**Hand-over after the visit: three-robot delta packing cell**

The buyer is a young line builder with its first two contracts from fresh-food packers. Those packers now fill retail crates by hand at the end of the line. The first cells must be earning this season, then 20 a year. The aim is €110,000 a cell in parts and shop labour.

**Work**
- 90 sealed packs a minute, each 210 x 130 x 35 mm and up to 1 kg.
- Crates are 600 x 400 x 172 mm. They take five packs a layer, four layers high.
- Crates come and go on plant conveyors 712 mm above the floor, straight through the line.
- The sealer stands behind the line. It discharges two lanes, 278 mm between centres, about 1,140 mm above the floor, and it points away from the end where full crates leave.

**Site**
- Floor space is 12 m long and 6 m deep with any doors open. Headroom is 3 m.
- The floor takes 2.2 t for the whole line.
- Supply is 400 V three-phase, with a connected load of 11.5 kW, and air at 6 bar.
- The line is hosed down every shift with water at up to 60 °C. Electrical parts need IP55. No wet paint above the packs.

**People**
- Operators walk past on every side and clear jams themselves. They need a clear view and quick access to each robot.
- The places where crates and packs go in and out must satisfy ISO 13855 and ISO 13857.
- The packers have fitters, but no robot specialists. Wearing parts at the robots must be changeable on site.

The choice of processes and suppliers is open.

# The design

## What 90 packs a minute asks

Each robot places 30 packs a minute, so it has 2 s a cycle. At 20 packs a crate, 4.5 crates leave each minute. Each pack lane carries 45 a minute. At 25 m/min the packs then lie 556 mm apart, which leaves room to pick.

Rods, platform, turning shaft, gripper and a 1 kg pack come to about 5.5 kg (estimate). I size for 3 g plus gravity: 5.5 x 4 x 9.81 = 216 N.

## Crates beside the belt, robots between

The crate lane and the product belt run side by side through a frame 4,000 x 1,260 mm. The robots hang at y = 600, between the crates' middle (430) and the two pack lanes (766 and 1,044). Crates stand at a pitch of 610, with a station under each robot and a waiting place behind it. The stations are therefore 1,220 apart, against 1,260 for the robots.

| Choice | Taken | Alternative | Why it loses |
|---|---|---|---|
| Crate path | lane along the belt | a lane across each bay, under the belt | the belt's frame reaches down to 760, so crates would run below 760 - 172 = 588; the plant gives 712 |
| Pack infeed | two quarter turns with a ramp | straight infeed | the sealer points the wrong way and stands 200 higher |
| Tool rotation | motor on the base, telescopic shaft | motor on the platform | motor and reducer weigh 2.5 kg, the shaft they would replace about 1 kg; they also need a moving cable |
| Shoulder | servo with 31:1 reducer | the same servo, direct | 2.4 N m against 70 needed |
| Forearm joints | open balls and cups, held by springs | closed ball joints | the open cups pull off against their springs, with no joint to dismantle, and run without grease |
| Robot base | sand casting | die casting | 60 a year can't repay a die within the cost aim |

## Torque, axis by axis

| Axis | Needs | Has |
|---|---|---|
| Shoulder | 216 N x 0.325 m = 70 N m if one arm takes it all | 2.4 x 31 x 0.94 = 70 N m rated, 200 peak |
| Rotation | 90° in 0.2 s: 0.007 kg m² x 157 rad/s² = 1.1 N m | 12 N m rated |
| Product belt | 0.25 x 53 kg x 9.81 x 0.073 m = 9.5 N m | 44 N m |
| Curved infeed | 25 to 33 N m (estimate) | 44 N m |
| Crate clamp | 0.25 x 22 kg x 9.81 = 54 N to slide a full crate | 90 N |

The shoulder's peak leaves more than half for the inertia of the arm and the motor. The reducer's own output bearings carry the arm. Seven M6 screws are to hold it by friction: 7 x 7.2 kN x 0.16 x 25 mm = 202 N m. The faces must go together dry to reach that. It is 1% over the 200 peak on assumed preload and friction, so the peak must be cut or the joint given more grip before release.

If all six crates in the cell are full and held while the belts slip under them, the crate lane needs 2 x 0.25 x 131 kg x 9.81 x 0.073 = 47 N m. That is over its 44 rated but under its 80 peak, so the controller must halt the lane while they wait, or the gearmotor must grow; this stays open.

## Light parts below the shoulders

The upper arms are 325 long, milled as I-beams with an 8 mm web. The rods are carbon tube, 16 x 12, with 870 between ball centres. At each end of a pair, two springs of 58 N pull the cups onto the balls. They hook into acetal horseshoes that pull inboard of the rods' axes, so the cups keep facing their balls.

The turning shaft must reach the corner packs on a crate's floor. There its joints are 1,065 apart, and its stop is at 1,073. A slider on its end keeps it from parting.

Four ejectors in the gripper each feed one cup. At 0.4 bar of vacuum a cup of 38 inside holds 45 N, so four hold 180 N against 39 N for a 1 kg pack at 4 g.

## A frame that doesn't sway

Roof rails are 120 x 50 x 5 box and posts 100 x 50 x 4. Hollow section and 2 mm skins keep the weight down: a post weighs 9 kg/m. Posts are weak along the cell, so the folded panels between the doors are welded to posts and rails and brace the roof. Sway with all three robots pushing together is estimated at 0.2 mm, to be tested.

A pair of doors in front of each robot opens 930 mm. The rear guards are glazed from edge to edge.

## Where crates and packs pass the guards

A 14 mm light curtain needs 2,000 mm/s x 0.2 s = 400 mm to the nearest tool. Crates enter through a tunnel 650 long, longer than a crate, so an end wall always plugs it. Muting sensors let crates and rejected packs through.

## Hot washing

Plastic guides grow far more than steel. On the ramp, 2.49 m x 0.18 mm/m K x 40 K = 17.9 mm. Each guide is fast at its head, slides in slots elsewhere and has 20 mm free at its foot. The straight belts' strips have one fixed and one slotted screw.

Lids and motor cans close on 3 mm foam cord in 2 mm grooves. Castings and lids get baked PTFE and the other aluminium is left unpainted, so no outside surface above the packs is wet painted.

## Materials and processes at 20 cells a year

| Pieces | Material | Process |
|---|---|---|
| Posts, rails, legs | 304 box | sawn, TIG welded |
| Panels, doors, conveyor sides, beds | 304 sheet | laser-cut, folded or rolled where needed |
| Robot base, motor cans | A356 | sand cast, faced and drilled |
| Arms, platforms, brackets, amplifier covers | 6061-T6 | milled from plate |
| Rod ends | 6061-T6 | turned, then milled |
| Ball studs, spindles, spring anchors | 303 | turned |
| Ball cups, horseshoes | acetal | turned, milled |
| Gripper, tower | PA12 | powder printed |
| Windows | polycarbonate | routed |
| Belt axles | 304 | sawn, ground, keyways milled |

Printing suits the gripper because its air gallery runs inside the body. Sand casting asks for draft on the base and stock on the faces that are machined.

Motors, reducers, cardan joints, bearings, belts, worm gearmotors, cylinders, sensors and the control gear are bought.

## Cables and air

The cabinet hangs behind the cell. Each robot takes one cable for power, 24 V and bus, and its amplifier sits in its base. Motor cables drop straight into the cans, so none crosses a moving joint. One 8 mm hose follows an arm and a rod, with three loose turns for the gripper's rotation.

## Assembly and service

Weld and level the frame. Build each robot aside, jack it up under its pads and bolt it with three M16. Slide the conveyors in, then fit controls, rear guards and doors. A 6 mm pin holds each arm level while its encoder is zeroed. Cups and springs are due about every 3,800 hours (estimate).

## Check against the brief

| Target | Verdict |
|---|---|
| 90 packs a minute, 1 kg | to be tested |
| Crates and layer pattern | met: 415 between guides; layers take 340 of 344 across and 140 of 169 up; the corner packs leave 8 mm of shaft travel |
| Plant heights and lanes | met: crates at 712.5, packs taken at 1,137.5 in lanes 278 apart |
| 12 x 6 m, 3 m headroom | met: 10.9 x 5.2 m with doors open, 2.61 m to the beacon's top |
| 2.2 t | not shown: estimated at 1.7 to 1.9 t, and nine full crates add 0.2 t; to be weighed, and lightened if over |
| 11.5 kW, 400 V | not shown: 9.4 kW of motors leaves 2.1 for losses and 24 V supply, which must be added up from makers' data |
| 6 bar air | met for stops (680 N) and clamps (90 N) against a crate's 54 N; the grippers' vacuum behind their hoses must be worked out |
| IP55, 60 °C wash | to be tested |
| No wet paint above packs | met on every outside surface; the robots' painted motors are sealed in |
| View and access | met: a glazed double door at each robot |
| ISO 13855, ISO 13857 | to be tested: the 0.2 s stop must be measured on the built cell; the controller must keep grippers 400 from the curtains and 850 from the pack tunnel's mouth (ISO 13857) |
| Wearing parts changed on site | met: cups and springs are renewed without dismantling a drive; renewing a horseshoe means pressing out its pin, and the turning shaft's bonded bush is changed with the whole telescope |
| First cells this season | not known until suppliers give lead times; no piece made for the cell needs a die or an injection mould |
| €110,000 | not costed, and must be before release; sand castings, printed grippers, laser-cut sheet and bought drives serve it |

Weak spots still open, besides the arms' screws and the crate lane's drive: the telescope uses stock hexagon bar, so about one in seven may need fitting to its bush (estimate); the bush needs more than its 0.05 mm of play. Some cabinet mounting plates and drive bracket dowels may need fitting too, until their holes get position tolerances. The acetal horseshoes are under constant spring load and must be watched for creep, which has yet to be worked out at 60 °C.

design.py (build123d, millimetres) builds the pieces and their assembly, and ends with product, the parts list, where each made piece names the folder of its shop programs. Its other words: bodies: what moves as one, the first standing still; joins: how the copies of a body hold; joints: a tree, each at 0 in the pose drawn; stops: copies that meet at the end of a range; loops: pins that close a linkage; couples: gears, screws, belts and cables; springs: their two ends; cables: drawn only; order: each copy with the way it comes from, and how far; show: about six seconds of the product at work; stands: false if it is held, hung or bolted down; mounted: what a wall, door or bench holds; yearly: how many are made in a year; spec: the ratings, loads, sizes and flows of such a product; drives: what moves each axis; tools: tool points with their payload; tolerances: datums, sizes and fits that matter, by piece. Part 1 of 6:

FILE: design.py
"""Crate packing cell: three delta robots in a guarded frame, with infeed, product belt, crate lane and outfeed."""
from collections import defaultdict, namedtuple
from math import acos, asin, atan2, copysign, cos, degrees, hypot, radians, sin, sqrt, tan

from build123d import *


X, Y, Z = Vector(1, 0, 0), Vector(0, 1, 0), Vector(0, 0, 1)
ON_BASE = (Align.CENTER, Align.CENTER, Align.MIN)
PITCH = {3: 0.5, 4: 0.7, 5: 0.8, 6: 1, 8: 1.25, 10: 1.5, 12: 1.75, 16: 2, 20: 2.5, 25: 1.5}  # ISO metric; the M25 is a gland thread
CLEAR = {3: 3.4, 4: 4.5, 5: 5.5, 6: 6.6, 8: 9, 16: 17.5}  # ISO 273 medium
LEAD_IN = 0.5
Bore = namedtuple("Bore", "at along d depth kind", defaults=["through"])  # kind: through, blind, ream, tap, tap through
Bar = namedtuple("Bar", "w h wall length start end holes", defaults=[0, 0, ()])  # box section along X, with its mitres


def polar(r, angle):
    return r * cos(radians(angle)), r * sin(radians(angle))


def ring(r, count, first=0):
    return [polar(r, first + 360 * k / count) for k in range(count)]


def spun(x, y, angle):
    return Vector(x, y).rotate(Axis.Z, angle).X, Vector(x, y).rotate(Axis.Z, angle).Y


# ---------------------------------------------------------------- frame and guards
CELL_L, CELL_W, CELL_H, SKIRT_Z = 4000, 1260, 2240, 135
SKIN, FLANGE = 2, 30
BEAM_W, BEAM_H, POST_D, WALL, RAIL_WALL = 50, 120, 100, 4, 5
ROOF_Z = CELL_H - BEAM_H
BAY_PITCH, OPENING = 1340, 930
BAY_X = [CELL_L / 2 + k * BAY_PITCH for k in (-1, 0, 1)]
END_X = SKIN + BEAM_W / 2
POST_X = [END_X, 1295, 1295 + BAY_PITCH, CELL_L - END_X]
TWIN_GAP = 70
CROSS_X = sorted(POST_X + [x + TWIN_GAP for x in POST_X[1:3]])
POST_FACE = SKIN + POST_D
SPAN = CELL_W - 2 * POST_FACE
FOOT_PLATE_T, FOOT_INSET, FOOT_THREAD = 20, 25, 20
LEG_Z = SKIRT_Z + FOOT_PLATE_T
TIE_Z, SILL_Z, BRACE_RUN, BRACE = 230, 1195, 480, 40
CAMERA_BAR, CAMERA_BAR_Z = (10, 100), 1670  # flat bar, between the corner braces and the infeed panel
DIAGONAL_OFF, DIAGONAL_ANGLE = 200, 60
FASCIA_H, FASCIA_BOW, RIB_W = 175, 125, 45
END_WINDOW = (120, SILL_Z, CELL_W - 120, 2045)
INFEED_SILL_Z, MULLION_Y = 1250, (345, 400)
UPPER_LIGHT = (END_WINDOW[0], CAMERA_BAR_Z + CAMERA_BAR[1] / 2, *END_WINDOW[2:])
LOWER_LIGHT = (END_WINDOW[0], INFEED_SILL_Z, CELL_W / 2, CAMERA_BAR_Z - CAMERA_BAR[1] / 2)  # beside it the panel is closed, and shades the camera's field
SCREEN_TIE_Z = INFEED_SILL_Z - BEAM_H / 2
CRATE_GATE_Z, BELT_GATE_Z = 960, 1010
PANE_T, PANE_LAP, STUD_LAP = 6, 16, 28  # a pane's lap at a plain edge, and at one that is bolted
PANE_STUD, STUD_HOLE = (5, 16), 8  # the holes let polycarbonate grow in a hot wash
DOOR_Z, DOOR_H, DOOR_W, DOOR_GAP = 150, 1935, 460, 3
DOOR_WINDOW, WINDOW_R = (62, 992, 395, 1858), 45  # from the hinge edge and the leaf's foot
SLOT_W, SLOT_L, SLOT_PITCH, SLOT_RISE, SLOT_ROWS, SLOT_FOOT = 12, 86, 107, 27, 27, 108
DOOR_SCREWS = [(u, v) for u in (45, DOOR_W - 45) for v in range(430, 791, 120)]
SLOT_STUDS = [(u, 130) for u, _ in DOOR_SCREWS[::4]]
SKIRT_HOLES, SKIRT_HOLE_OFF = (25, 70), 100  # pairs for floor brackets: over a panel's foot, and from its corner or its middle
HINGE_Z, HINGE_D, HINGE_L, HINGE_OUT, DOOR_SWING = (370, 1880), 16, 100, 9, 110
LATCH_D, LATCH_U, LATCH_V, LATCH_PLAY = 110, DOOR_W - 66, 928, 0.6  # flush in the left leaf
GRIP_D, GRIP_DEPTH, LATCH_WALL = 68, 22, 3  # the latch's recess lets the fingers in behind the handle
LATCH_STUDS, LATCH_STUD_L, LATCH_PLATE = [polar(46, angle) for angle in (180, 270)], 10, (-72, -72, 20, 20)
HANDLE_D, HANDLE_T, HANDLE_V, HANDLE_REACH, HANDLE_FOOT = 140, 3, 900, 45, 55  # its tip past the right leaf's edge, and its foot on the leaf
ARMATURE_SCREWS = [(DOOR_W - 45, DOOR_H - v) for v in (22, 47)]
STILE, STILE_WALL = 25, 1.5  # a closed section along each edge keeps a leaf from twisting
LIFT_STOP, LIFT_GAP = (40, 10), 3  # over each shut leaf, so that it comes off its hinges only when open
LOCK_SCREWS = (-60, 60)
GUARD_WINDOW = (0, 700, OPENING, 1858)  # as wide as the opening: a guard's edges lap behind the rear panels
GUARD_FIX_Z = [330 + k * 550 for k in range(4)]  # studs in the rear panels

# ---------------------------------------------------------------- delta robot
ROBOT_PITCH, ROBOT_Y, SHOULDER_Z, ROBOT_TURN = 1260, 600, 2000, 105
ROBOT_X = [CELL_L / 2 + k * ROBOT_PITCH for k in (-1, 0, 1)]
SHOULDER_R, ARM_L, ROD_L, ROD_GAP, PLATFORM_R = 190, 325, 870, 130, 75
PLATFORM_AT = [(-170, 175, -600), (290, -225, -770), (260, 345, -600)]  # from each robot's centre
ARM_RANGE, TOOL_RANGE = (-55, 95), 360  # arm: degrees below the horizontal
SHOULDER_RATIO, ROTATION_RATIO = 31, 10
MOUNT_R, PAD_W, PAD_T, GUSSET_T = 340, 80, 12, 8
BASE_TOP, BASE_SIDE, BASE_CORNER, BASE_FLANGE = 135, 218, 60, 14
TUB_Z, TUB_SIDE, TUB_END, TUB_FLARE, TUB_WALL, TUB_FLOOR = 70, 184, 252, 10, 9, 10
FLOOR_Z = TUB_Z + TUB_FLOOR
LID_T, LID_END, LID_BORE = 6, 296, 90
CORD_D, GROOVE_DEPTH = 3, 2  # sponge cord, squeezed by a third in a groove of its own width
LID_TOP = BASE_TOP + LID_T
LID_SCREWS = [(207, -198), (207, 198)]
COVER_T, COVER_R, COVER_EDGE, COVER_Y = 20, 45, 1, -25
COVER_HALF = [(62, 180), (135, 228), (BASE_SIDE, 155)]  # corners of its plan, on each side of COVER_Y
COVER_SCREWS = [(x, y) for x in (95, 160) for y in (-148, 148)]  # from under the lid
AMPLIFIER, AMPLIFIER_X, AMPLIFIER_PLUG_Z = (70, 250, 50), 135, -29
AMPLIFIER_SCREWS = [(AMPLIFIER_X + x, y) for x in (-25, 25) for y in (-100, 100)]
TOWER_D, TOWER_H, TOWER_WALL, TOWER_SCREW_R, TOWER_CAP_T = 120, 100, 3, 55.5, 4
INLET_AT, VALVE_AT, VALVE_LEAD = polar(200, 300), (150, -60), (150, 40)
RELEASE_AT = polar(120, 180)  # the brake release button, in the base's floor
VALVE_SCREWS = [(VALVE_AT[0], VALVE_AT[1] + y) for y in (-20, 20)]
BOARD, BOARD_AT, BOARD_HOLES, STANDOFF_H = (70, 100, 1.6), (110, -70), [(x, y) for x in (-30, 30) for y in (-45, 45)], 10
BOARD_PLUGS = {"J1": (0, 41), "J2": (24, 18), "J3": (24, 2), "J4": (24, -14), "J5": (24, -30)}  # amplifier, three brakes, air valve
# shoulder drive, along its axis from the arm's middle plane
ARM_W, HUB_D, EYE_D, ARM_WEB, ARM_RIM, ARM_KNEE, KNEE_D = 40, 76, 28, 8, 5, (240, -30), 40
OUTPUT_D, OUTPUT_PCD, PILOT_DEPTH = 63, 50, 3
OUTPUT_SCREWS = ring(OUTPUT_PCD / 2, 8)[1:]  # ISO 9409-1-50-7-M6: the dowel takes the eighth place
DOWEL_SEAT, DOWEL_SLOT, DOWEL_SLOT_DEPTH = 8, (8, 6.05), 9  # the dowel's depth in the reducer's flange, and its radial slot in the arm
PILOT_FLOOR = ARM_W / 2 - PILOT_DEPTH
BRACKET_Y, BRACKET_T, BRACKET_R, BRACKET_FOOT = 26, 36, 66, (-115, -10)
BRACKET_SCREWS, BRACKET_DOWELS = (-95, -35), (-75, -55)
BRACKET_MID, BRACKET_BACK = BRACKET_Y + BRACKET_T / 2, BRACKET_Y + BRACKET_T
REDUCER_D, REDUCER_FLANGE, REDUCER_PCD, REDUCER_L, SEAL_W = 90, 118, 109, 78, 10
REDUCER_SCREWS = ring(REDUCER_PCD / 2, 8, 22.5)
Servo = namedtuple("Servo", "side pilot pcd screw shaft shaft_l length")  # IEC 60072 style square flange
SHOULDER_SERVO, ROTATION_SERVO = Servo(80, 70, 90, 6, 19, 35, 92), Servo(60, 50, 70, 5, 14, 28, 64)
SERVO_FLANGE, OUTLET_H, BRAKE_L, ENCODER_L = 10, 6, 30, 22
CAN_D, CAN_L, CAN_WALL, CAN_DOME = 130, 250, 4, 35
CAN_EAR_R, CAN_EAR_T, NECK_AT, NECK_D, NECK_GAP = 72, 6, (-38, 170), 25, 2.2  # the motor's plug, 20 across, passes the neck
ZERO_PIN_R = 55  # a pin of 6 through the arm's web into the bracket holds the arm level while its encoder is zeroed
THETA_D, THETA_FLANGE, THETA_PCD, THETA_L, THETA_PLAY = 64, 86, 79, 62, 0.04
THETA_SCREWS = ring(THETA_PCD / 2, 4)
# forearms
BALL_D, STUD_NECK, STUD_HEX, STUD_THREAD_L = 16, 8, 18, 16
STUD_L = (ROD_GAP - ARM_W) / 2
CUP_D, CUP_H, CUP_PLAY, CUP_PRESS = 19, 9.5, 0.12, 0.08  # the press takes up two thirds of the play
ROD_D, ROD_BORE, END_HEAD_R, END_NECK, END_L, SPIGOT_L, GLUE_GAP = 16, 12, 15, 15, 70, 45, 0.1
SPRING_AT, SPRING_OFF, SPRING_D, SPRING_WIRE, ANCHOR_D, ANCHOR_L = 50, 7.5, 12, 2, 6, 28
HORSESHOE_D, HORSESHOE_LEG, HORSESHOE_PLAY, HORSESHOE_THROAT, HORSESHOE_R = 12, 5, 0.2, 15, 4.5  # it straddles a rod end, with room for 45 degrees of lean
HORSESHOE_TAB, HOOK_AT, HOOK_HOLE = (19, 28, 4), 22, 3  # from the anchor: the tab's start and end, with its thickness, and the middle of a hook's wire
SPRING_L, SPRING_FREE, SPRING_COILS = ROD_GAP - 2 * HOOK_AT, 74.8, 27  # over the middles of the hooks' wires; 58 N each, and 107 N while a cup is lifted over its ball
# platform, rotation shaft and head
PLATFORM_T, PLATFORM_HUB, LOBE_END, RETAINER_T, RETAINER_PCD = 20, 44, 13, 2, 52
BEARING, BEARING_PRESS, BEARING_PRELOAD = (20, 42, 12), 0.01, 0.04  # 6004, on a k5 shaft and in an M7 seat; the retainer presses the outer rings together
BOSS_D, BOSS_Z = 56, -24  # the bearings' housing under the platform
TOOL_D, TOOL_PCD, TOOL_Z, TOOL_T = 40, 31.5, BOSS_Z - 13, 11  # ISO 9409-1-31.5-4-M5
FORK_D, FORK_BORE, FORK_NEAR, FORK_L, FORK_PIN, CROSS_PIN_D = 34, 20, 22, 44, 34, 6
UPPER_CROSS_Z, LOWER_CROSS_Z = 20, 60
TUBE_WALL, TUBE_L, SHAFT_AF, SHAFT_L, BUSH_D, BUSH_L, BUSH_LAP = 1.5, 495, 14, 530, 24, 60, 25
SLIDER_L, SLIDER_PLAY, SLIDER_SEAT = 10, 0.2, 6
HEAD_BOX, HEAD_R, HEAD_H, HEAD_EDGE, HEAD_COLLAR, HEAD_FLANGE = (116, 92), 20, 108, 4, 50, 10
HEAD_WELL, HEAD_POCKET, HEAD_POCKET_X = 46, (17, 28), 45.5  # hollows from below: one for the screws, and two that save weight
SUCKERS, SUCKER_L = [(x, y) for x in (-38, 38) for y in (-27, 27)], 48
GALLERY_R, GALLERY_Z, EJECTOR_Z, EJECTOR_D, EJECTOR_L, EJECTOR_LEAN = 30, -72, -50, 8.8, 62, 30
EJECTOR_PLUG = (12, 24)  # thread and length of the plug that holds a cartridge in

# ---------------------------------------------------------------- conveyors
SIDE_T, SIDE_FLANGE, BED_T, BELT_T = 3, 32, 2, 5
WEAR_T, WEAR_GAP, WEAR_SCREW_IN, WEAR_SUNK, WEAR_LIP = 5, 20, 130, 1, (10, 3)  # strips under the straight belts, with gaps to grow into in a hot wash
WEAR_SLOT, RAMP_SLOT = 32, 2 * WEAR_GAP  # travel of the screw at a wear strip's free end, and of the ramp guides' screws, half of it each way
BELT_PITCH, SPROCKET_TEETH, TOOTH = 12.7, 18, (7, 4, 3, 20)  # a tooth for every second hinge: its root, tip, height and width
SPROCKET_D = round(BELT_PITCH / sin(radians(90 / SPROCKET_TEETH)) - BELT_T, 1)  # the rim, half a belt inside the pitch circle
SPROCKET_HUB, SPROCKET_W, AXLE_D, NOSE_D, BELT_EDGE = 50, 60, 25, 30, 3
UNIT_PCD, UNIT_L, GEARMOTOR_L, KEY = 75, 26, 140, (8, 7, 50)  # key DIN 6885 A 8 x 7
LANE_Y, LANE_BED, LANE_TOP, RUN_W = (215, 630), 707.5, 725, 80
OUTFEED_X, OUTFEED_AXLES, OUTFEED_Z = (-2970, -605), (-2890, -685), 550
LANE_X, LANE_AXLES, LANE_Z = (-603, 1770, 4310), (-525, 4205), 500
GUIDE_X, GUIDE_Z = (-570, -100), (705, 888)  # where the front and the rear guide start
BELT_Y, BELT_BED, BELT_Z, BELT_TOP = (660, CELL_W - POST_FACE - 8), 932.5, 760, 940
LANE_AXLE_Z, BELT_AXLE_Z = LANE_BED - SPROCKET_D / 2, BELT_BED - SPROCKET_D / 2
BELT_IDLER_Z, INFEED_AXLE_Z = 848, 840  # these sprockets lie under the beds, and meet only the returns
BELT_X, BELT_AXLES, BELT_NOSE = (-265, 1900, 4065, 6215), (-190, 5240), 6190
ROLLER_D, ROLLER_AXLE = 50, 15
SNUB_AT, SNUB_TRAVEL = (5350, 830), 40  # the product belt's take-up
INFEED_SNUB, SAG_R = (110, 44), 150  # a snub each side of the infeed's axle and above it, for nine teeth of wrap; behind them each chain sags, and takes up its own growth
IDLER_TRAVEL, NOSE_TRAVEL, BOLT_TRAVEL = 16, 14, 12  # slots: the twin belts' take-up, the infeed's, and the conveyors' feet
# rollers under the returns, which sag between them and so take up the belts' growth
OUTFEED_ROLLERS, LANE_ROLLERS = [(x, 600) for x in (-2615, -1780, -945)], [(x, LANE_AXLE_Z - (SPROCKET_D + ROLLER_D) / 2 - BELT_T) for x in (250, 1150, 2100, 3100)]
BELT_ROLLERS = [(x, 792) for x in (130, 1100, 2050, 3000, 3880, 4850)]
EDGE_PITCH, EDGE_GAP, EDGE_STRIP = 530, 2, (4, 22, 1.5, 6, 2)  # strips on the product belt's sides: thickness and depth of the outer and the inner leg, and the back
EDGE_X = [start + k * EDGE_PITCH for start, count in ((280, 7), (4580, 3)) for k in range(count)]
GUIDE_STRIP, INFEED_CHAMFER = (565, 25), (45, 25)
BELT_W = BELT_Y[1] - BELT_Y[0] - 2 * SIDE_T
LANE_W = LANE_Y[1] - LANE_Y[0] - 2 * SIDE_T
OUTFEED_LEGS, OUTFEED_LEG_W, KNEE_RUN, RUNG_Z = (-2685, -900), 80, 220, 245
BELT_STAND_X, BELT_LEG_TOP = 5700, 860
LINK_PITCH, LINKS = 52, [(-604, 572), (6216, 800)]
INFEED_X, INFEED_NOSE, INFEED_AXLE, INFEED_Z, INFEED_TOP, INFEED_LANE = 6217, 6240, 6590, 730, 970, 200
INFEED_RUN, CHAIN_PLAY, GUIDE_W, GUIDE_LIP, GUIDE_H = 150, 1, 14, 6, 9  # a chain, and the strips that guide it and hold it down
TREAD_W, TREAD_T = 124, 6  # a chain's friction top, level with the product belt, carries the packs over the strips
INFEED_BED = BELT_BED - TREAD_T
CURVE_X, CURVE_Y, CURVE_R = 7140, 1410, 750
RETURN_Y, RAMP_Y, RAMP_ANGLE, RAMP_RISE, RAMP_R = 3900, 2050, 10, 200, 300
INFEED_STANDS = (6770, 1625, 3700)
CRATE, CRATE_FOOT, CRATE_RIM, CRATE_WALL = (600, 400, 172), (540, 350), 26, 3
# Six zones, each with its own stop and eye: a station under every robot, and a place to wait behind it. A crate is let go 0.4 s after the one ahead
ZONE_PITCH, STOP_LIFT, STOP_AHEAD = 610, 40, CRATE_FOOT[0] / 2 + 18
ZONE_X = [CELL_L / 2 + k * ZONE_PITCH for k in range(-2, 4)]
STATION_X, STOP_X = ZONE_X[::2], [x - STOP_AHEAD for x in ZONE_X]
ENTRY_STOP_X = LANE_X[2] - 35  # holds the next crate outside the light curtain until the last zone is free
CRATE_X = [-2490, -1485, -295, *ZONE_X]
LANE_SPACERS = sorted([-390, 4070, *[x + k * (LANE_X[1] - STOP_X[2]) for x in STOP_X for k in (-1, 1)]])  # one on each side of every stop
# At each station two fingers press the crate's rim against the rear guide
CLAMP_STROKE, CLAMPED_Y = LANE_Y[1] - LANE_Y[0] - CRATE[1], LANE_Y[1] - CRATE[1] / 2
CLAMP_Z, CLAMP_SCREWS, YOKE_Z, YOKE_T, FINGER_X, FINGER_W = 842, (-36, 36), 866, 6, 230, 50
# Tunnels at the infeed end keep an arm 850 from the robot's head (ISO 13857); the crates' is longer than a crate, so that an end wall always plugs it
TUNNEL_X, TUNNEL_Z = 3660, 900
HOOD_X, HOOD_Z, HOOD_SCREW_IN = (CELL_L + 1, CELL_L + 521), 870, (50, 15)
# Pans under the nips: from and to along the cell
TAIL_COVER_X, BELT_PAN_X, PAN_SCREW_IN, DRAIN = (CELL_L + 5, LANE_X[2]), (4700, BELT_X[3]), 40, (6, 60)
DRIVE_PAN_X, SAG_PAN_X = (INFEED_X + 2, INFEED_STANDS[0] - POST_D / 2 - 5), (INFEED_STANDS[0] + POST_D / 2 + 5, CURVE_X - 70)
PAN_Z, PAN_LEG, PAN_SCREW_UP, PAN_GAP = 738, 28, 16, 8
CAP_T = 3  # closes a hollow section's open end
PACK, STACK, END_STOP = (210, 130, 35), 4, (40, 10)
PACKS_X = ([1230, 1750, 3370, 4070, 5160, 5740], [1490, 2050, 3660, 4370, 4930, 6050])
INFEED_PACKS = (([6290, 6880], [24, 68], [1720, 2290]), ([6600], [2], [1470, 1920]))  # each lane: x on the straight, degrees round the turn, y on the ramp

# ---------------------------------------------------------------- controls
BEACON_Y, LENS_D, LENS_H = 190, 80, 41
BUTTON_Y, BUTTON_Z, BUTTON_BOX = 55, 1350, 72
LANE_BUTTON, INFEED_BUTTON = (450, 1175), (6950, 880)  # stop buttons over the crates' way in, beside the touchscreen, and behind the infeed
# Light curtains stand at the outfeed panel and in the mouth of the crates' tunnel: 400 or more from the tools, for a stop within 0.2 s (ISO 13855)
Curtain = namedtuple("Curtain", "x z kind hand")  # hand: the way along x that its tabs point
CURTAIN_W, CURTAIN_DEEP, CURTAIN_H, CURTAIN_SCREWS = 24, 20, {"Curtain": 240, "Tunnel curtain": 170}, [(30, 15), (30, 55)]
LANE_CURTAINS, BELT_CURTAIN = [Curtain(16, LANE_TOP + 3, "Curtain", 1), Curtain(4180, LANE_TOP + 3, "Tunnel curtain", -1)], Curtain(68, 835, "Curtain", 1)
# Muting (IEC 62046) takes two sensors at once and the controller's leave. For crates they face each other across the lane: a pair inside the way out,
#   and one on each side of the way in. For rejected packs two follow each other inside the way out. Beams above the load stay live
LANE_MUTING, MUTING_Z, BELT_MUTING = (140, 4145, 4245), 832, [(x, BELT_TOP + 17) for x in (150, 230)]
LANE_EYES, LANE_EYE_Z = [x + 110 for x in STOP_X], 800
FULL_EYE = (-450, 765)  # sees the fourth crate of a queue on the outfeed; no crate leaves the first station while it does
SCREEN, SCREEN_AT = (400, 280, 110), (4330, 130, 1460)
CABINET, CABINET_AT, CABINET_OFF = (600, 640, 220), (2670, 495), 50  # it stands off the wall, so that the guards come out behind it
CABINET_BOLTS = [(x, z) for x in (-150, 150) for z in (-360, 360)]  # through lugs outside the cabinet
EARTH_STUD, EARTH_BOLT, RAIL_END = (-190, 40), (-150, 410), 25  # a stud welded through the roof, at x and depth, and the bolt that bonds it to the frame
CABINET_BOLT_Z = sorted({z for _, z in [*CABINET_BOLTS, EARTH_BOLT]})
RAIL_Z = (CABINET_BOLT_Z[0] - RAIL_END, CABINET_BOLT_Z[-1] + RAIL_END)
CLINCH_HOLE = 6.4  # for a self-clinching nut M5
AIR_UNIT_AT, AIR_UNIT_SCREWS = (2800, 1350), (-112, 112)  # on the rear wall
REGULATOR_AT = (1110, 2170)
GROMMET_HOLE, GROMMET_RIM = 12, 16


# ---------------------------------------------------------------- features that many pieces share
def frame_at(origin, z, x):
    return Location(Plane(origin=origin, x_dir=x, z_dir=z))


def tap_drill(d):
    return round(d - PITCH[d] + 0.001, 1) if d < 16 else d - PITCH[d]


def drill_depth(hole):
    """How deep the full diameter of the drill goes."""
    return hole.depth + {"tap": 3 * PITCH.get(hole.d, 0), "ream": 1.5}.get(hole.kind, 0)


def bore(hole):
    """The room of a hole; blind ones end in the drill's point."""
    r, deep = hole.d / 2, drill_depth(hole)
    core = {"tap": tap_drill(hole.d) / 2 if hole.kind == "tap" else r, "ream": r - 0.1}.get(hole.kind, r)
    if "through" in hole.kind:
        outline = [(0, -1), (r, -1), (r, hole.depth + 0.5), (0, hole.depth + 0.5)]
    else:
        outline = [(0, -1), (r, -1), (r, hole.depth), *([(core, hole.depth), (core, deep)] if core < r else []), (0, deep + 0.6 * core)]
    return Plane(origin=hole.at, z_dir=hole.along).location * turned(outline)


def turned(outline):
    """A solid of revolution about Z from (radius, z) corners."""
    with BuildPart() as part:
        with BuildSketch(Plane.XZ):
            Polygon(*outline, align=None)
        revolve(axis=Axis.Z)
    return part.part


def steps(*rows, hole=0):
    """A stepped round piece along Z from rows of (diameter, from, to)."""
    return turned([(hole / 2, rows[0][1]), *[(d / 2, z) for d, a, b in rows for z in (a, b)], (hole / 2, rows[-1][2])])


def ribbon(start, heading, moves, width):
    """A band of even width along a line; a move is a length, or (degrees to the left, radius of the middle)."""
    here, faces = Vector(*start), []
    for move in moves:
        way = X.rotate(Axis.Z, heading)
        side = Z.cross(way) * (width / 2)
        if isinstance(move, tuple):
            angle, radius = move
            centre = here + Z.cross(way) * (radius if angle > 0 else -radius)
            rims = [[centre + (p - centre).rotate(Axis.Z, angle * k / 2) for k in range(3)] for p in (here - side, here + side)]
            edges = [Edge.make_three_point_arc(*rim) for rim in rims] + [Edge.make_line(rims[0][k], rims[1][k]) for k in (0, 2)]
            face, here, heading = Face(Wire(edges)), (rims[0][2] + rims[1][2]) / 2, heading + angle
        else:
            face, here = Face(Wire.make_polygon([here - side, here + way * move - side, here + way * move + side, here + side])), here + way * move
        faces.append(face if face.normal_at().Z > 0 else -face)
    return Sketch() + faces


def flange(a, b, depth, t, radii=1):
    """A flange folded up square at a radius of so many thicknesses, from the edge a to b of a sheet that lies on z = 0 to the left of it."""
    a, b = Vector(*a), Vector(*b)
    way = (b - a).normalized()
    across = Plane(origin=a, x_dir=way.cross(Z), z_dir=-way)
    with BuildPart() as part:
        extrude(across * ribbon((0, t / 2), 0, [(90, (radii + 0.5) * t), depth - (radii + 1) * t], t), amount=(b - a).length, dir=way)
    return part.part


def sawn(bar):
    """A length of box section along X with its mitres and holes."""
    with BuildPart() as part:
        with BuildSketch(Plane.YZ.offset(-2 * bar.w)):
            RectangleRounded(bar.w, bar.h, bar.wall + 1)
            RectangleRounded(bar.w - 2 * bar.wall, bar.h - 2 * bar.wall, 1, mode=Mode.SUBTRACT)
        extrude(amount=bar.length + 4 * bar.w)
        split(bisect_by=Plane(origin=(0, 0, 0), z_dir=(1, -tan(radians(bar.start)), 0)), keep=Keep.TOP)
        split(bisect_by=Plane(origin=(bar.length, 0, 0), z_dir=(1, -tan(radians(bar.end)), 0)), keep=Keep.BOTTOM)
        for hole in bar.holes:
            add(bore(hole), mode=Mode.SUBTRACT)
    return part.part


def plate(outline, t, holes=(), windows=()):
    """A flat piece on z = 0: a sketch or corners, with holes (x, y, d), slots (x, y, d, travel, direction) and windows (x0, y0, x1, y1, corner radius)."""
    with BuildPart() as part:
        with BuildSketch():
            Polygon(*outline, align=None) if isinstance(outline, list) else add(outline)
            for x, y, d, *slot in holes:
                with Locations((x, y)):
                    SlotCenterToCenter(slot[0], d, rotation=slot[1], mode=Mode.SUBTRACT) if slot else Circle(d / 2, mode=Mode.SUBTRACT)
            for x0, y0, x1, y1, r in windows:
                with Locations(((x0 + x1) / 2, (y0 + y1) / 2)):
                    RectangleRounded(abs(x1 - x0), abs(y1 - y0), r, mode=Mode.SUBTRACT)
        extrude(amount=t, dir=Z)
    return part.part


def long_hole(hole, travel, way):
    """The room of a through hole that is drawn out along way."""
    with BuildPart() as part:
        with BuildSketch(Plane(origin=Vector(hole.at) - hole.along, x_dir=way, z_dir=hole.along)):
            SlotCenterToCenter(travel, hole.d)
        extrude(amount=hole.depth + 1.5)
    return part.part


def oblong(x0, y0, x1, y1):
    x0, x1, y0, y1 = *sorted((x0, x1)), *sorted((y0, y1))
    return [(x0, y0), (x1, y0), (x1, y1), (x0, y1)]


def block(x0, y0, x1, y1, z0, z1, r=0):
    with BuildPart() as part:
        with BuildSketch(Plane.XY.offset(z0)), Locations(((x0 + x1) / 2, (y0 + y1) / 2)):
            RectangleRounded(abs(x1 - x0), abs(y1 - y0), r) if r else Rectangle(abs(x1 - x0), abs(y1 - y0))
        extrude(amount=z1 - z0)
    return part.part


def unit(solids, holes=(), cuts=()):
    """A bought part, as its outside: bodies joined, less its holes and hollows."""
    with BuildPart() as part:
        for solid in solids:
            add(solid)
        for room in [*cuts, *map(bore, holes)]:
            add(room, mode=Mode.SUBTRACT)
    return part.part


def tapped(holes):
    """The threads of a piece's holes, as the product lists them."""
    return [{"male": False, "d": h.d, "pitch": PITCH[h.d], "from": list(h.at), "to": list(Vector(*h.at) + Vector(*h.along) * h.depth)} for h in holes if "tap" in h.kind]


# ================================================================ pieces of the frame
def through(x, d, h):
    """A hole down through both walls of a bar that is h high."""
    return Bore((x, 0, h / 2), -Z, d, h)


def beam(length, start=0, end=0, holes=(), wall=WALL):
    return Bar(BEAM_W, BEAM_H, wall, length, start, end, holes)


def post(length, holes=()):
    return Bar(POST_D, BEAM_W, WALL, length, holes=holes)


def diagonal(robot_x, side):
    """From the rear rail to the nearest cross member on that side of a robot."""
    run = min(side * (x - robot_x) for x in CROSS_X if side * (x - robot_x) > 0) - BEAM_W / 2 - DIAGONAL_OFF
    return beam(run / cos(radians(DIAGONAL_ANGLE)), DIAGONAL_ANGLE - 90, DIAGONAL_ANGLE)


def bolt_way(x):
    """A bearer's screw hole in its top wall, and the hole below that lets the head in."""
    return [Bore((x, 0, BEAM_W / 2), -Z, CLEAR[8], BEARER_WALL), Bore((x, 0, -BEAM_W / 2), Z, 16, BEARER_WALL)]


BEARER_WALL = 3
FLANGE_HOLE = SIDE_FLANGE - 12  # conveyor bolts, from a side's outer face
LANE_BOLT_Y, BELT_BOLT_Y = ((a + FLANGE_HOLE, b - FLANGE_HOLE) for a, b in (LANE_Y, BELT_Y))
BEACON_SCREWS, REGULATOR_SCREWS, BUTTON_SCREWS, CAMERA_SCREWS = (-30, 30), (-45, 45), (-26, 26), (-48, 48)
CAMERA_Y = sum(BELT_Y) / 2
BARS = {
    "Rear rail": beam(CELL_L - 2 * SKIN, wall=RAIL_WALL),
    "Front rail": beam(CELL_L - 2 * SKIN, holes=[Bore((x + dx - SKIN, BEAM_W / 2 - 12, -BEAM_H / 2), Z, 5, RAIL_WALL, "tap through") for x in BAY_X for dx in LOCK_SCREWS], wall=RAIL_WALL),
    "Cross member": beam(CELL_W - 2 * BEAM_W),
    "Beacon member": beam(CELL_W - 2 * BEAM_W, holes=[*[Bore((BEACON_Y - BEAM_W + d, 0, BEAM_H / 2), -Z, 4, WALL, "tap through") for d in BEACON_SCREWS], through(BEACON_Y - BEAM_W, GROMMET_HOLE, BEAM_H)]),
    "Air member": beam(CELL_W - 2 * BEAM_W, holes=[Bore((REGULATOR_AT[0] - BEAM_W + d, BEAM_W / 2, REGULATOR_AT[1] - ROOF_Z - BEAM_H / 2), -Y, 4, WALL, "tap through") for d in REGULATOR_SCREWS]),
    "Long diagonal": diagonal(ROBOT_X[0], -1),
    "Middle diagonal": diagonal(ROBOT_X[1], -1),
    "Short diagonal": diagonal(ROBOT_X[2], -1),
    "Post": post(ROOF_Z - LEG_Z),
    "Button post": post(ROOF_Z - LEG_Z, [*[Bore((BUTTON_Z - LEG_Z + d, BUTTON_Y - SKIN - POST_D / 2, BEAM_W / 2), -Z, 4, WALL, "tap through") for d in BUTTON_SCREWS],
                                         Bore((BUTTON_Z - LEG_Z, BUTTON_Y - SKIN - POST_D / 2, BEAM_W / 2), -Z, GROMMET_HOLE, BEAM_W)]),
    "Tie": beam(SPAN),
    "Screen tie": beam(SPAN, holes=[Bore((LANE_BUTTON[0] - POST_FACE + d, -BEAM_W / 2, LANE_BUTTON[1] - SCREEN_TIE_Z), Y, 4, WALL, "tap through") for d in BUTTON_SCREWS]),
    "Lane bearer": Bar(BEAM_W, BEAM_W, BEARER_WALL, SPAN, holes=[hole for y in LANE_BOLT_Y for hole in bolt_way(y - POST_FACE)]),
    "Belt bearer": Bar(BEAM_W, BEAM_W, BEARER_WALL, CELL_W - POST_FACE - BELT_Y[0], holes=[hole for y in BELT_BOLT_Y for hole in bolt_way(y - BELT_Y[0])]),
    "Riser": Bar(BEAM_W, BEAM_W, 3, BELT_Z - BEAM_W - LANE_Z),
    "Sill": Bar(BEAM_W, BRACE, 3, SPAN),
    "Corner brace": Bar(BRACE, BRACE, 3, BRACE_RUN * sqrt(2), 45, -45),
    "Door stile": Bar(STILE, STILE, STILE_WALL, DOOR_H - 4 * SKIN),
    "Cabinet rail": Bar(BEAM_W, CABINET_OFF, WALL, RAIL_Z[1] - RAIL_Z[0], holes=[Bore((z - RAIL_Z[0], 0, CABINET_OFF / 2), -Z, 8, WALL, "tap through") for z in CABINET_BOLT_Z]),
    "Outfeed leg": Bar(OUTFEED_LEG_W, BEAM_W, WALL, OUTFEED_Z - CAP_T - LEG_Z),
    "Outfeed rung": Bar(BRACE, BRACE, 2, LANE_Y[1] - LANE_Y[0] - 2 * BEAM_W),
    "Knee brace": Bar(30, 30, 2, KNEE_RUN * sqrt(2), 45, -45),
    "Lane spacer": Bar(BRACE, BRACE, 2, LANE_W),
    "Belt spacer": Bar(BRACE, BRACE, 2, BELT_W),
    "Belt leg": post(BELT_LEG_TOP - LEG_Z),
    "Belt rung": Bar(BRACE, BRACE, 2, BELT_Y[1] - BELT_Y[0]),
    "Infeed bearer": Bar(POST_D, BEAM_W, 3, BELT_W),
    "Infeed leg": post(INFEED_Z - BEAM_W / 2 - LEG_Z),
    "Tall leg": post(INFEED_Z - BEAM_W / 2 + RAMP_RISE - LEG_Z),
    "Infeed rung": Bar(BRACE, BRACE, 2, BELT_W - 2 * BEAM_W - 20),
}


def make_rear_rail():
    return sawn(BARS["Rear rail"])


def make_front_rail():
    return sawn(BARS["Front rail"])


def make_cross_member():
    return sawn(BARS["Cross member"])


def make_beacon_member():
    return sawn(BARS["Beacon member"])


def make_air_member():
    return sawn(BARS["Air member"])


def make_long_diagonal():
    return sawn(BARS["Long diagonal"])


def make_middle_diagonal():
    return sawn(BARS["Middle diagonal"])


def make_short_diagonal():
    return sawn(BARS["Short diagonal"])


def make_post():
    return sawn(BARS["Post"])


def make_button_post():
    return sawn(BARS["Button post"])


def make_tie():
    return sawn(BARS["Tie"])


def make_screen_tie():
    return sawn(BARS["Screen tie"])


def make_lane_bearer():
    return sawn(BARS["Lane bearer"])


def make_belt_bearer():
    return sawn(BARS["Belt bearer"])


def make_riser():
    return sawn(BARS["Riser"])


def make_sill():
    return sawn(BARS["Sill"])


CAMERA_BAR_HOLES = [Bore((CAMERA_Y - POST_FACE + d, CAMERA_BAR[0] / 2, 0), -Y, 4, CAMERA_BAR[0], "tap through") for d in CAMERA_SCREWS]


def make_camera_bar():
    with BuildPart() as part:
        with BuildSketch(Plane.YZ):
            Rectangle(*CAMERA_BAR)
        extrude(amount=SPAN)
        for hole in CAMERA_BAR_HOLES:
            add(bore(hole), mode=Mode.SUBTRACT)
    return part.part


def make_corner_brace():
    return sawn(BARS["Corner brace"])


def make_door_stile():
    return sawn(BARS["Door stile"])


def make_cabinet_rail():
    return sawn(BARS["Cabinet rail"])


def make_outfeed_leg():
    return sawn(BARS["Outfeed leg"])


def make_outfeed_rung():
    return sawn(BARS["Outfeed rung"])


def make_knee_brace():
    return sawn(BARS["Knee brace"])


def make_lane_spacer():
    return sawn(BARS["Lane spacer"])


def make_belt_spacer():
    return sawn(BARS["Belt spacer"])


def make_belt_leg():
    return sawn(BARS["Belt leg"])


def make_belt_rung():
    return sawn(BARS["Belt rung"])


def make_infeed_bearer():
    return sawn(BARS["Infeed bearer"])


def make_infeed_leg():
    return sawn(BARS["Infeed leg"])


def make_tall_leg():
    return sawn(BARS["Tall leg"])


def make_infeed_rung():
    return sawn(BARS["Infeed rung"])


def foot_plate_hole(width):
    return Bore((FOOT_INSET if width == POST_D else width / 2, BEAM_W / 2, FOOT_PLATE_T), -Z, FOOT_THREAD, FOOT_PLATE_T, "tap through")


def make_foot_plate():
    return unit([block(0, 0, POST_D, BEAM_W, 0, FOOT_PLATE_T, WALL + 1)], [foot_plate_hole(POST_D)])


def make_small_foot_plate():
    return unit([block(0, 0, OUTFEED_LEG_W, BEAM_W, 0, FOOT_PLATE_T, WALL + 1)], [foot_plate_hole(OUTFEED_LEG_W)])


def tube_cap(width):
    return block(-width / 2, -BEAM_W / 2, width / 2, BEAM_W / 2, 0, CAP_T, WALL + 1)


def make_belt_leg_cap():
    return tube_cap(POST_D)


def make_outfeed_leg_cap():
    return tube_cap(OUTFEED_LEG_W)


def make_square_cap():
    return tube_cap(BEAM_W)


FOOT_STEM = (34, 190)


def make_levelling_foot():
    with BuildSketch() as sole:
        Circle(62)
        SlotOverall(176, 44)
    return unit([plate(sole.sketch, 5, [(x, 0, 14) for x in (-70, 70)]), turned([(0, 5), (42, 5), (20, 20), (0, 20)]), hex_bar(24, 20, FOOT_STEM[0]), steps((FOOT_THREAD, *FOOT_STEM))])


# how far each robot pad runs from its bolt to the beam that carries it
DIAGONAL_FACE = DIAGONAL_OFF * sin(radians(DIAGONAL_ANGLE)) + (CELL_W - BEAM_W - ROBOT_Y) * cos(radians(DIAGONAL_ANGLE)) - BEAM_W / 2
PAD_RUN = {"Short": DIAGONAL_FACE - MOUNT_R * cos(radians(15)), "Front": ROBOT_Y - BEAM_W - MOUNT_R * cos(radians(15)), "Long": POST_X[1] - BEAM_W / 2 - ROBOT_X[0] - MOUNT_R * cos(radians(45))}


def pad(run):
    with BuildSketch() as outline:
        Circle(PAD_W / 2)
        Rectangle(run, PAD_W, align=(Align.MIN, Align.CENTER))
    return plate(outline.sketch, PAD_T, [(0, 0, CLEAR[16])])


def gusset(run):
    high = CELL_H - SHOULDER_Z - BASE_TOP - PAD_T - 8
    return plate([(36, 0), (run, 0), (run, high), (run - 0.3 * (run - 36), high), (36, 12)], GUSSET_T)


def make_short_pad():
    return pad(PAD_RUN["Short"])


def make_front_pad():
    return pad(PAD_RUN["Front"])


def make_long_pad():
    return pad(PAD_RUN["Long"])


def make_short_gusset():
    return gusset(PAD_RUN["Short"])


def make_front_gusset():
    return gusset(PAD_RUN["Front"])


def make_long_gusset():
    return gusset(PAD_RUN["Long"])


# ================================================================ pieces of the guards
def end_panel(lintel, holes, windows):
    """X is the cell's y and Y its height; the conveyors pass through the gate at its foot, under the corners of lintel."""
    gate = [(lintel[0][0], SKIRT_Z), *lintel, (lintel[-1][0], SKIRT_Z)]
    return plate([(0, SKIRT_Z), *gate, (CELL_W, SKIRT_Z), (CELL_W, CELL_H), (0, CELL_H)], SKIN, holes, [(*window, 5) for window in windows])


def make_outfeed_panel():
    lintel = [(LANE_Y[0] - 10, CRATE_GATE_Z), (BELT_Y[0] - 20, CRATE_GATE_Z), (BELT_Y[0] - 20, BELT_GATE_Z), (BELT_Y[1] + 10, BELT_GATE_Z)]
    return end_panel(lintel, [(BUTTON_Y, BUTTON_Z, GROMMET_HOLE), *[(BUTTON_Y, BUTTON_Z + d, CLEAR[4]) for d in BUTTON_SCREWS], *stud_holes(END_STUDS)], [END_WINDOW])


def make_infeed_panel():
    """It fits round the two tunnels, with a tongue down between them"""
    roof, a, b = TUNNEL_Z + SKIN + 4, LANE_Y[1] + 6, BELT_Y[0] - 8
    lintel = [(LANE_Y[0] - 10, roof), (a, roof), (a, BELT_Z), (b, BELT_Z), (b, BELT_GATE_Z), (BELT_Y[1] + 10, BELT_GATE_Z)]
    y0, z0, y1, z1 = LOWER_LIGHT
    holes = [(LANE_BUTTON[0] + d, LANE_BUTTON[1], CLEAR[4]) for d in BUTTON_SCREWS] + stud_holes(INFEED_STUDS)
    return end_panel(lintel, holes, [UPPER_LIGHT, (y0, z0, MULLION_Y[0], z1), (MULLION_Y[1], z0, y1, z1)])


def studs(window, rows, columns):
    """Round a window: so many up each side, and so many along its foot and its head."""
    x0, y0, x1, y1 = window
    spread = lambda a, b, count: [a + 30 + k * (b - a - 60) / (count - 1) for k in range(count)]
    return [(x, y) for x in (x0 - STUD_LAP / 2, x1 + STUD_LAP / 2) for y in spread(y0, y1, rows)] + [
        (x0 + (k + 1) * (x1 - x0) / (columns + 1), y) for y in (y0 - STUD_LAP / 2, y1 + STUD_LAP / 2) for k in range(columns)]


END_STUDS, DOOR_STUDS, GUARD_STUDS = studs(END_WINDOW, 3, 2), studs(DOOR_WINDOW, 3, 0), studs(GUARD_WINDOW, 0, 1)
INFEED_STUDS = studs(LOWER_LIGHT, 2, 0) + studs(UPPER_LIGHT, 2, 1)
GUARD_FIXINGS = [(u, z - DOOR_Z) for u in (-STUD_LAP / 2, OPENING + STUD_LAP / 2) for z in GUARD_FIX_Z]


def stud_holes(spots):
    return [(x, y, PANE_STUD[0]) for x, y in spots]


def pane(window, spots, lap, middle=0):
    """lap: at its foot and head; x = middle of the guard is its origin."""
    return plate(oblong(window[0] - STUD_LAP - middle, window[1] - lap, window[2] + STUD_LAP - middle, window[3] + lap), PANE_T, [(x - middle, y, STUD_HOLE) for x, y in spots])


def make_end_pane():
    return pane(END_WINDOW, END_STUDS, STUD_LAP)

def make_infeed_pane():
    with BuildSketch() as outline:
        for y0, z0, y1, z1 in (LOWER_LIGHT[:3] + UPPER_LIGHT[3:], UPPER_LIGHT):
            Polygon(*oblong(y0 - STUD_LAP, z0 - STUD_LAP, y1 + STUD_LAP, z1 + STUD_LAP), align=None)
        fillet(outline.vertices().sort_by_distance((LOWER_LIGHT[2], UPPER_LIGHT[1], 0))[0], STUD_LAP)
    return plate(outline.sketch, PANE_T, [(y, z, STUD_HOLE) for y, z in INFEED_STUDS])


FASCIA_HALF = CELL_W / 2 - SKIN
FASCIA_R = (FASCIA_HALF ** 2 + FASCIA_BOW ** 2) / (2 * FASCIA_BOW)
FASCIA_ANGLE = degrees(atan2(FASCIA_HALF, FASCIA_R - FASCIA_BOW))


def make_fascia():
    """Bowed toward -X; the inner edges of its ends lie in x = 0."""
    start = Vector(0, FASCIA_HALF) + Vector(*polar(SKIN / 2, 180 - FASCIA_ANGLE))
    with BuildPart() as part:
        extrude(ribbon(start, 270 - FASCIA_ANGLE, [(2 * FASCIA_ANGLE, FASCIA_R + SKIN / 2)], SKIN), amount=FASCIA_H)
    return part.part


def make_fascia_rib():
    with BuildSketch() as outline:
        with Locations((FASCIA_R - FASCIA_BOW, 0)):
            Circle(FASCIA_R)
            Circle(FASCIA_R - RIB_W, mode=Mode.SUBTRACT)
        Rectangle(FASCIA_BOW - 20, 30, align=(Align.MAX, Align.CENTER))
        Rectangle(2 * FASCIA_BOW, 2 * FASCIA_HALF - 30, align=(Align.MAX, Align.CENTER), mode=Mode.INTERSECT)
    return plate(outline.sketch, SKIN)


PANEL_H, BEND = ROOF_Z - SKIRT_Z, 2 * SKIN  # BEND: outside radius
PANEL_LIP = 1.5  # a folded panel's face stands over its flanges and meets the rail's round corner, for the seam
CORNER_W, INFILL_W = BAY_X[0] - OPENING / 2 - SKIN, BAY_PITCH - OPENING


def corner(heights, y0, y1):
    """Guards lie with their outer face on z = 0 and their flanges up."""
    with BuildPart() as part:
        add(plate(oblong(0, y0, CORNER_W - BEND, y1), SKIN, [(SKIRT_HOLE_OFF, y, CLEAR[6]) for y in heights]))
        add(flange((CORNER_W - BEND, 0), (CORNER_W - BEND, PANEL_H), FLANGE, SKIN))
    return part.part


def make_corner_panel():
    return corner(SKIRT_HOLES, 0, PANEL_H + PANEL_LIP)


def make_left_corner_panel():
    """The other hand; it is drawn upside down."""
    return corner([PANEL_H - y for y in SKIRT_HOLES], -PANEL_LIP, PANEL_H)


CORNER_STUDS = [(CORNER_W - STUD_LAP / 2, z - SKIRT_Z) for z in GUARD_FIX_Z]
INFILL_STUDS = [(k * (INFILL_W - STUD_LAP) / 2, z - SKIRT_Z) for k in (-1, 1) for z in GUARD_FIX_Z]


def make_rear_corner_panel():
    """Flat, so that it serves both ends; the guard stiffens its edge."""
    return plate(oblong(0, 0, CORNER_W, PANEL_H), SKIN, [(SKIRT_HOLE_OFF, y, CLEAR[6]) for y in SKIRT_HOLES] + stud_holes(CORNER_STUDS))


def infill(holes=()):
    half = INFILL_W / 2
    with BuildPart() as part:
        add(plate(oblong(BEND - half, 0, half - BEND, PANEL_H + PANEL_LIP), SKIN, [*holes, *[(k * SKIRT_HOLE_OFF, y, CLEAR[6]) for k in (-1, 1) for y in SKIRT_HOLES]]))
        add(flange((half - BEND, 0), (half - BEND, PANEL_H), FLANGE, SKIN))
        add(flange((BEND - half, PANEL_H), (BEND - half, 0), FLANGE, SKIN))
    return part.part


def make_infill_panel():
    return infill()


def make_rear_infill_panel():
    return infill(stud_holes(INFILL_STUDS))


def make_cabinet_panel():
    return infill(stud_holes(INFILL_STUDS) + [(AIR_UNIT_AT[0] - CABINET_AT[0], AIR_UNIT_AT[1] + z - SKIRT_Z, CLEAR[6]) for z in AIR_UNIT_SCREWS])


def tray(face, x0, x1):
    """A leaf's face with a flange on all four sides; the corners are open and relieved."""
    x0, x1, y0, y1, relief = min(x0, x1) + BEND, max(x0, x1) - BEND, BEND, DOOR_H - BEND, SKIN
    with BuildPart() as part:
        extrude(face, amount=SKIN, dir=Z)
        for a, b in (((x0 + relief, y0), (x1 - relief, y0)), ((x1, y0 + relief), (x1, y1 - relief)), ((x1 - relief, y1), (x0 + relief, y1)), ((x0, y1 - relief), (x0, y0 + relief))):
            add(flange(a, b, FLANGE, SKIN))
    return part.part


def leaf_face(hand, holes):
    """hand: 1 if the leaf runs from its hinge toward +X."""
    u0, v0, u1, v1 = DOOR_WINDOW
    middle, rows, short = hand * DOOR_W / 2, [SLOT_FOOT + k * SLOT_RISE for k in range(SLOT_ROWS)], SLOT_L - SLOT_PITCH / 2
    with BuildSketch() as glazed:
        Polygon(*oblong(hand * u0, v0, hand * u1, v1), align=None)
        fillet([v for v in glazed.vertices() if abs(v.X) < DOOR_W / 2], WINDOW_R)
    with BuildSketch() as face:
        Polygon(*oblong(hand * BEND, BEND, hand * (DOOR_W - BEND), DOOR_H - BEND), align=None)
        add(glazed.sketch, mode=Mode.SUBTRACT)
        with Locations([(middle + k * SLOT_PITCH, v) for v in rows[::2] for k in (-1, 0, 1)] + [(middle + k * SLOT_PITCH, v) for v in rows[1::2] for k in (-0.5, 0.5)]):
            SlotOverall(SLOT_L, SLOT_W, mode=Mode.SUBTRACT)
        with Locations([(middle + k * (SLOT_PITCH + (SLOT_L - short) / 2), v) for v in rows[1::2] for k in (-1, 1)]):
            SlotOverall(short, SLOT_W, mode=Mode.SUBTRACT)
        for u, v, d in holes:
            with Locations((hand * u, v)):
                Circle(d / 2, mode=Mode.SUBTRACT)
    return face.sketch


def door(hand, fittings=()):
    holes = [(u, v, CLEAR[5]) for u, v in DOOR_SCREWS + ARMATURE_SCREWS] + stud_holes(DOOR_STUDS + SLOT_STUDS)
    return tray(leaf_face(hand, [*holes, *fittings]), 0, hand * DOOR_W)


def make_left_door():
    return door(-1, [(LATCH_U, LATCH_V, LATCH_D + LATCH_PLAY)])


def make_right_door():
    return door(1)


def make_rear_guard():
    """Its edges lie on the rear panels; the flanges at its foot and head reach in between them."""
    x0, x1, y0, y1 = DOOR_GAP, OPENING - DOOR_GAP, BEND, DOOR_H - BEND
    with BuildSketch() as outline:
        Polygon(*oblong(x0, y0, x1, y1), align=None)
        Polygon(*oblong(-STUD_LAP, y0 + BEND, OPENING + STUD_LAP, y1 - BEND), align=None)
    with BuildPart() as part:
        add(plate(outline.sketch, SKIN, stud_holes(GUARD_STUDS) + [(u, v, STUD_HOLE) for u, v in GUARD_FIXINGS], [(*GUARD_WINDOW, 5)]))
        add(flange((x0, y0), (x1, y0), FLANGE, SKIN))
        add(flange((x1, y1), (x0, y1), FLANGE, SKIN))
    return part.part


LIFT_STOP_H = ROOF_Z - DOOR_Z - DOOR_H - LIFT_GAP


def make_lift_stop():
    return block(-LIFT_STOP[0] / 2, -LIFT_STOP[1] / 2, LIFT_STOP[0] / 2, LIFT_STOP[1] / 2, 0, LIFT_STOP_H)


DOOR_PANE_U = (DOOR_WINDOW[0] + DOOR_WINDOW[2]) / 2


def make_door_pane():
    return pane(DOOR_WINDOW, DOOR_STUDS, PANE_LAP, DOOR_PANE_U)


def make_slot_pane():
    half = DOOR_W / 2 - 30
    return plate(oblong(-half, SLOT_FOOT - 30, half, SLOT_FOOT + SLOT_ROWS * SLOT_RISE + 5), PANE_T, [(u - DOOR_W / 2, v, 7) for u, v in DOOR_SCREWS + SLOT_STUDS])


def make_rear_pane():
    return pane(GUARD_WINDOW, GUARD_STUDS + [(u, v) for u, v in GUARD_FIXINGS if v > GUARD_WINDOW[1]], STUD_LAP)


def make_door_handle():
    """A round tab that lies flat on the right leaf and reaches over the latch; the leaf's edge is at x = 0."""
    centre = HANDLE_D / 2 - HANDLE_REACH
    with BuildPart() as part:
        with BuildSketch() as outline:
            with BuildLine():
                ThreePointArc((centre, HANDLE_D / 2), (-HANDLE_REACH, 0), (centre, -HANDLE_D / 2))
                Polyline((centre, -HANDLE_D / 2), (HANDLE_FOOT, -HANDLE_D / 2), (HANDLE_FOOT, HANDLE_D / 2), (centre, HANDLE_D / 2))
            make_face()
            fillet(outline.vertices().group_by(Axis.X)[-1], 6)
        extrude(amount=HANDLE_T)
    return part.part


HINGE_TAB, HINGE_PIN = (26, 3), 8


def hinge_half(hand, z0, z1):
    """A barrel on the Z axis, with a tab that lies toward hand * X on the guard's face at y = HINGE_OUT."""
    return [steps((HINGE_D, z0, z1)), block(hand * 2, HINGE_OUT - HINGE_TAB[1], hand * HINGE_TAB[0], HINGE_OUT, z0, z1)]


def hinge_fixed(hand):
    """The lower half with its pin, and the finger that ends the door's swing."""
    finger = Rot(0, 0, -hand * DOOR_SWING) * block(hand * 10, HINGE_OUT - HINGE_TAB[1] - 5, hand * 16, HINGE_OUT - HINGE_TAB[1], -12, 20)
    root = Rot(0, 0, -hand * DOOR_SWING) * block(0, HINGE_OUT - HINGE_TAB[1] - 5, hand * 16, HINGE_OUT - HINGE_TAB[1], -12, -1)
    return unit([*hinge_half(-hand, -HINGE_L / 2, 0), steps((HINGE_PIN, 0, 30)), finger, root])


def hinge_moving(hand):
    return unit(hinge_half(hand, 0, HINGE_L / 2), cuts=[steps((HINGE_PIN + 0.1, -1, 32))])


def make_left_hinge_pin():
    return hinge_fixed(1)


def make_right_hinge_pin():
    return hinge_fixed(-1)


def make_left_hinge_socket():
    return hinge_moving(1)


def make_right_hinge_socket():
    return hinge_moving(-1)


BLOCK_HOLES = [Bore((0, v - DOOR_H + 42, 0), Z, 5, 11, "tap") for _, v in ARMATURE_SCREWS]
LOCK_H, ARMATURE_SEAT = ROOF_Z - DOOR_Z - DOOR_H + 40, 8


def make_latch():
    """Its face lies in z = 0, flush with the leaf; the magnet is in its rim."""
    r = GRIP_D / 2
    with BuildPart() as part:
        add(steps((GRIP_D + 2 * LATCH_WALL, -GRIP_DEPTH - LATCH_WALL, -SKIN), (LATCH_D, -SKIN, 0)))
        with BuildSketch(Plane.XZ) as recess:
            Polygon((0, 0), (0, -GRIP_DEPTH), (r, -GRIP_DEPTH), (r, 0), align=None)
            fillet(recess.vertices().sort_by_distance((r, -GRIP_DEPTH, 0))[0], 10)
        revolve(axis=Axis.Z, mode=Mode.SUBTRACT)
        with BuildSketch(Plane.XY.offset(-SKIN)), Locations(LATCH_STUDS):
            Circle(PANE_STUD[0] / 2)
        extrude(amount=-LATCH_STUD_L)
    return part.part


def make_latch_plate():
    """Behind the left leaf's cut-out; the latch sits on it and on the stile"""
    x0, y0, x1, y1 = LATCH_PLATE
    with BuildSketch() as outline, Locations(((x0 + x1) / 2, (y0 + y1) / 2)):
        RectangleRounded(x1 - x0, y1 - y0, 6)
    return plate(outline.sketch, SKIN, [(0, 0, GRIP_D + 2 * LATCH_WALL + 2), *[(x, y, CLEAR[6]) for x, y in LATCH_STUDS]])


def make_armature_block():
    """Outside the leaf; it takes the armature's screws, so that they can't be undone from there."""
    return unit([block(-15, -40, 15, 40, 0, 20, 5)], BLOCK_HOLES)


def make_lock_armature():
    """Inside the leaf, screwed through it into the block; the lock's magnet pulls on its face, and reads the coded chip in it at no distance."""
    deep = FLANGE - SKIN
    return unit([block(-15, -15, 15, 34, 0, deep, 3)], [Bore(hole.at, Z, CLEAR[5], deep) for hole in BLOCK_HOLES], [Pos(hole.at) * steps((10, ARMATURE_SEAT, deep + 1)) for hole in BLOCK_HOLES])


def make_guard_lock():
    """Hangs from z = 0; its face toward -Y stops and holds both leaves."""
    return unit([block(-80, 0, 80, 30, -LOCK_H, 0, 2)], [Bore((x, BEAM_W - 12 - FLANGE, 0), -Z, CLEAR[5], LOCK_H) for x in LOCK_SCREWS])


# ================================================================ pieces of the robot
ARMS = (0, 120, 240)
COVER_TURN = 120


def hexagon(side, end, r):
    """The base's plan: three long sides that face the arms, and three short ones at the ears."""
    y = (end - side / 2) / sin(radians(60))
    with BuildSketch() as plan:
        Polygon(*[spun(side, k * y, a) for a in ARMS for k in (-1, 1)], align=None)
        fillet(plan.vertices(), r)
    return plan.sketch


def seal_lines():
    """Where the sponge cords lie: under the lid, the amplifier cover, the tower and its cap, and a motor can."""
    with BuildSketch() as cover:
        add(cover_plan())
        offset(amount=-5)
    return {"Lid": hexagon(TUB_SIDE + 12, TUB_END + 12, 30).wire(), "Cover": cover.sketch.wire(), "Tower": Wire.make_circle(LID_BORE / 2 + 4), "Can": Wire.make_circle((CAN_D - CAN_WALL) / 2)}


def groove(kind, z):
    """The room of a cord, from z upward."""
    line = seal_lines()[kind]
    return Pos(0, 0, z) * Solid.extrude(Face(line.offset_2d(CORD_D / 2), [line.offset_2d(-CORD_D / 2)]), Z * GROOVE_DEPTH)


def cord(kind):
    """Unsqueezed, on its groove's floor at z = 0."""
    line = seal_lines()[kind].moved(Pos(0, 0, CORD_D / 2))
    with BuildPart() as part:
        with BuildSketch(Plane(origin=line @ 0, z_dir=line % 0)):
            Circle(CORD_D / 2)
        sweep(path=line)
    return part.part


def cover_plan():
    with BuildSketch() as plan:
        Polygon(*[(x, COVER_Y + side * y) for side in (-1, 1) for x, y in COVER_HALF[::-side]], align=None)
        fillet(plan.vertices(), COVER_R)
    return plan.sketch


BASE_TOP_HOLES = [
    *[Bore((x, y, BASE_TOP), -Z, CLEAR[16], BASE_FLANGE) for x, y in ring(MOUNT_R, 3, 60)],
    *[Bore((*spun(x, y, a), BASE_TOP), -Z, 5, BASE_FLANGE, "tap through") for a in ARMS for x, y in LID_SCREWS],
    *[Bore((x, y, FLOOR_Z), -Z, 4, TUB_FLOOR, "tap through") for x, y in THETA_SCREWS],
    *[Bore((BOARD_AT[0] + x, BOARD_AT[1] + y, FLOOR_Z), -Z, 3, TUB_FLOOR, "tap through") for x, y in BOARD_HOLES]]
BASE_FOOT_HOLES = [
    *[Bore((*spun(SHOULDER_R + x, BRACKET_MID, a), TUB_Z), Z, CLEAR[8], TUB_FLOOR) for a in ARMS for x in BRACKET_SCREWS],
    *[Bore((*spun(SHOULDER_R + x, BRACKET_MID, a), TUB_Z), Z, 6, TUB_FLOOR, "ream through") for a in ARMS for x in BRACKET_DOWELS],
    *[Bore((*spun(SHOULDER_R + NECK_AT[0], NECK_AT[1], a), TUB_Z), Z, NECK_D, TUB_FLOOR) for a in ARMS],
    Bore((*RELEASE_AT, TUB_Z), Z, 25, TUB_FLOOR, "tap through")]
THETA_SEAT = THETA_FLANGE + 18
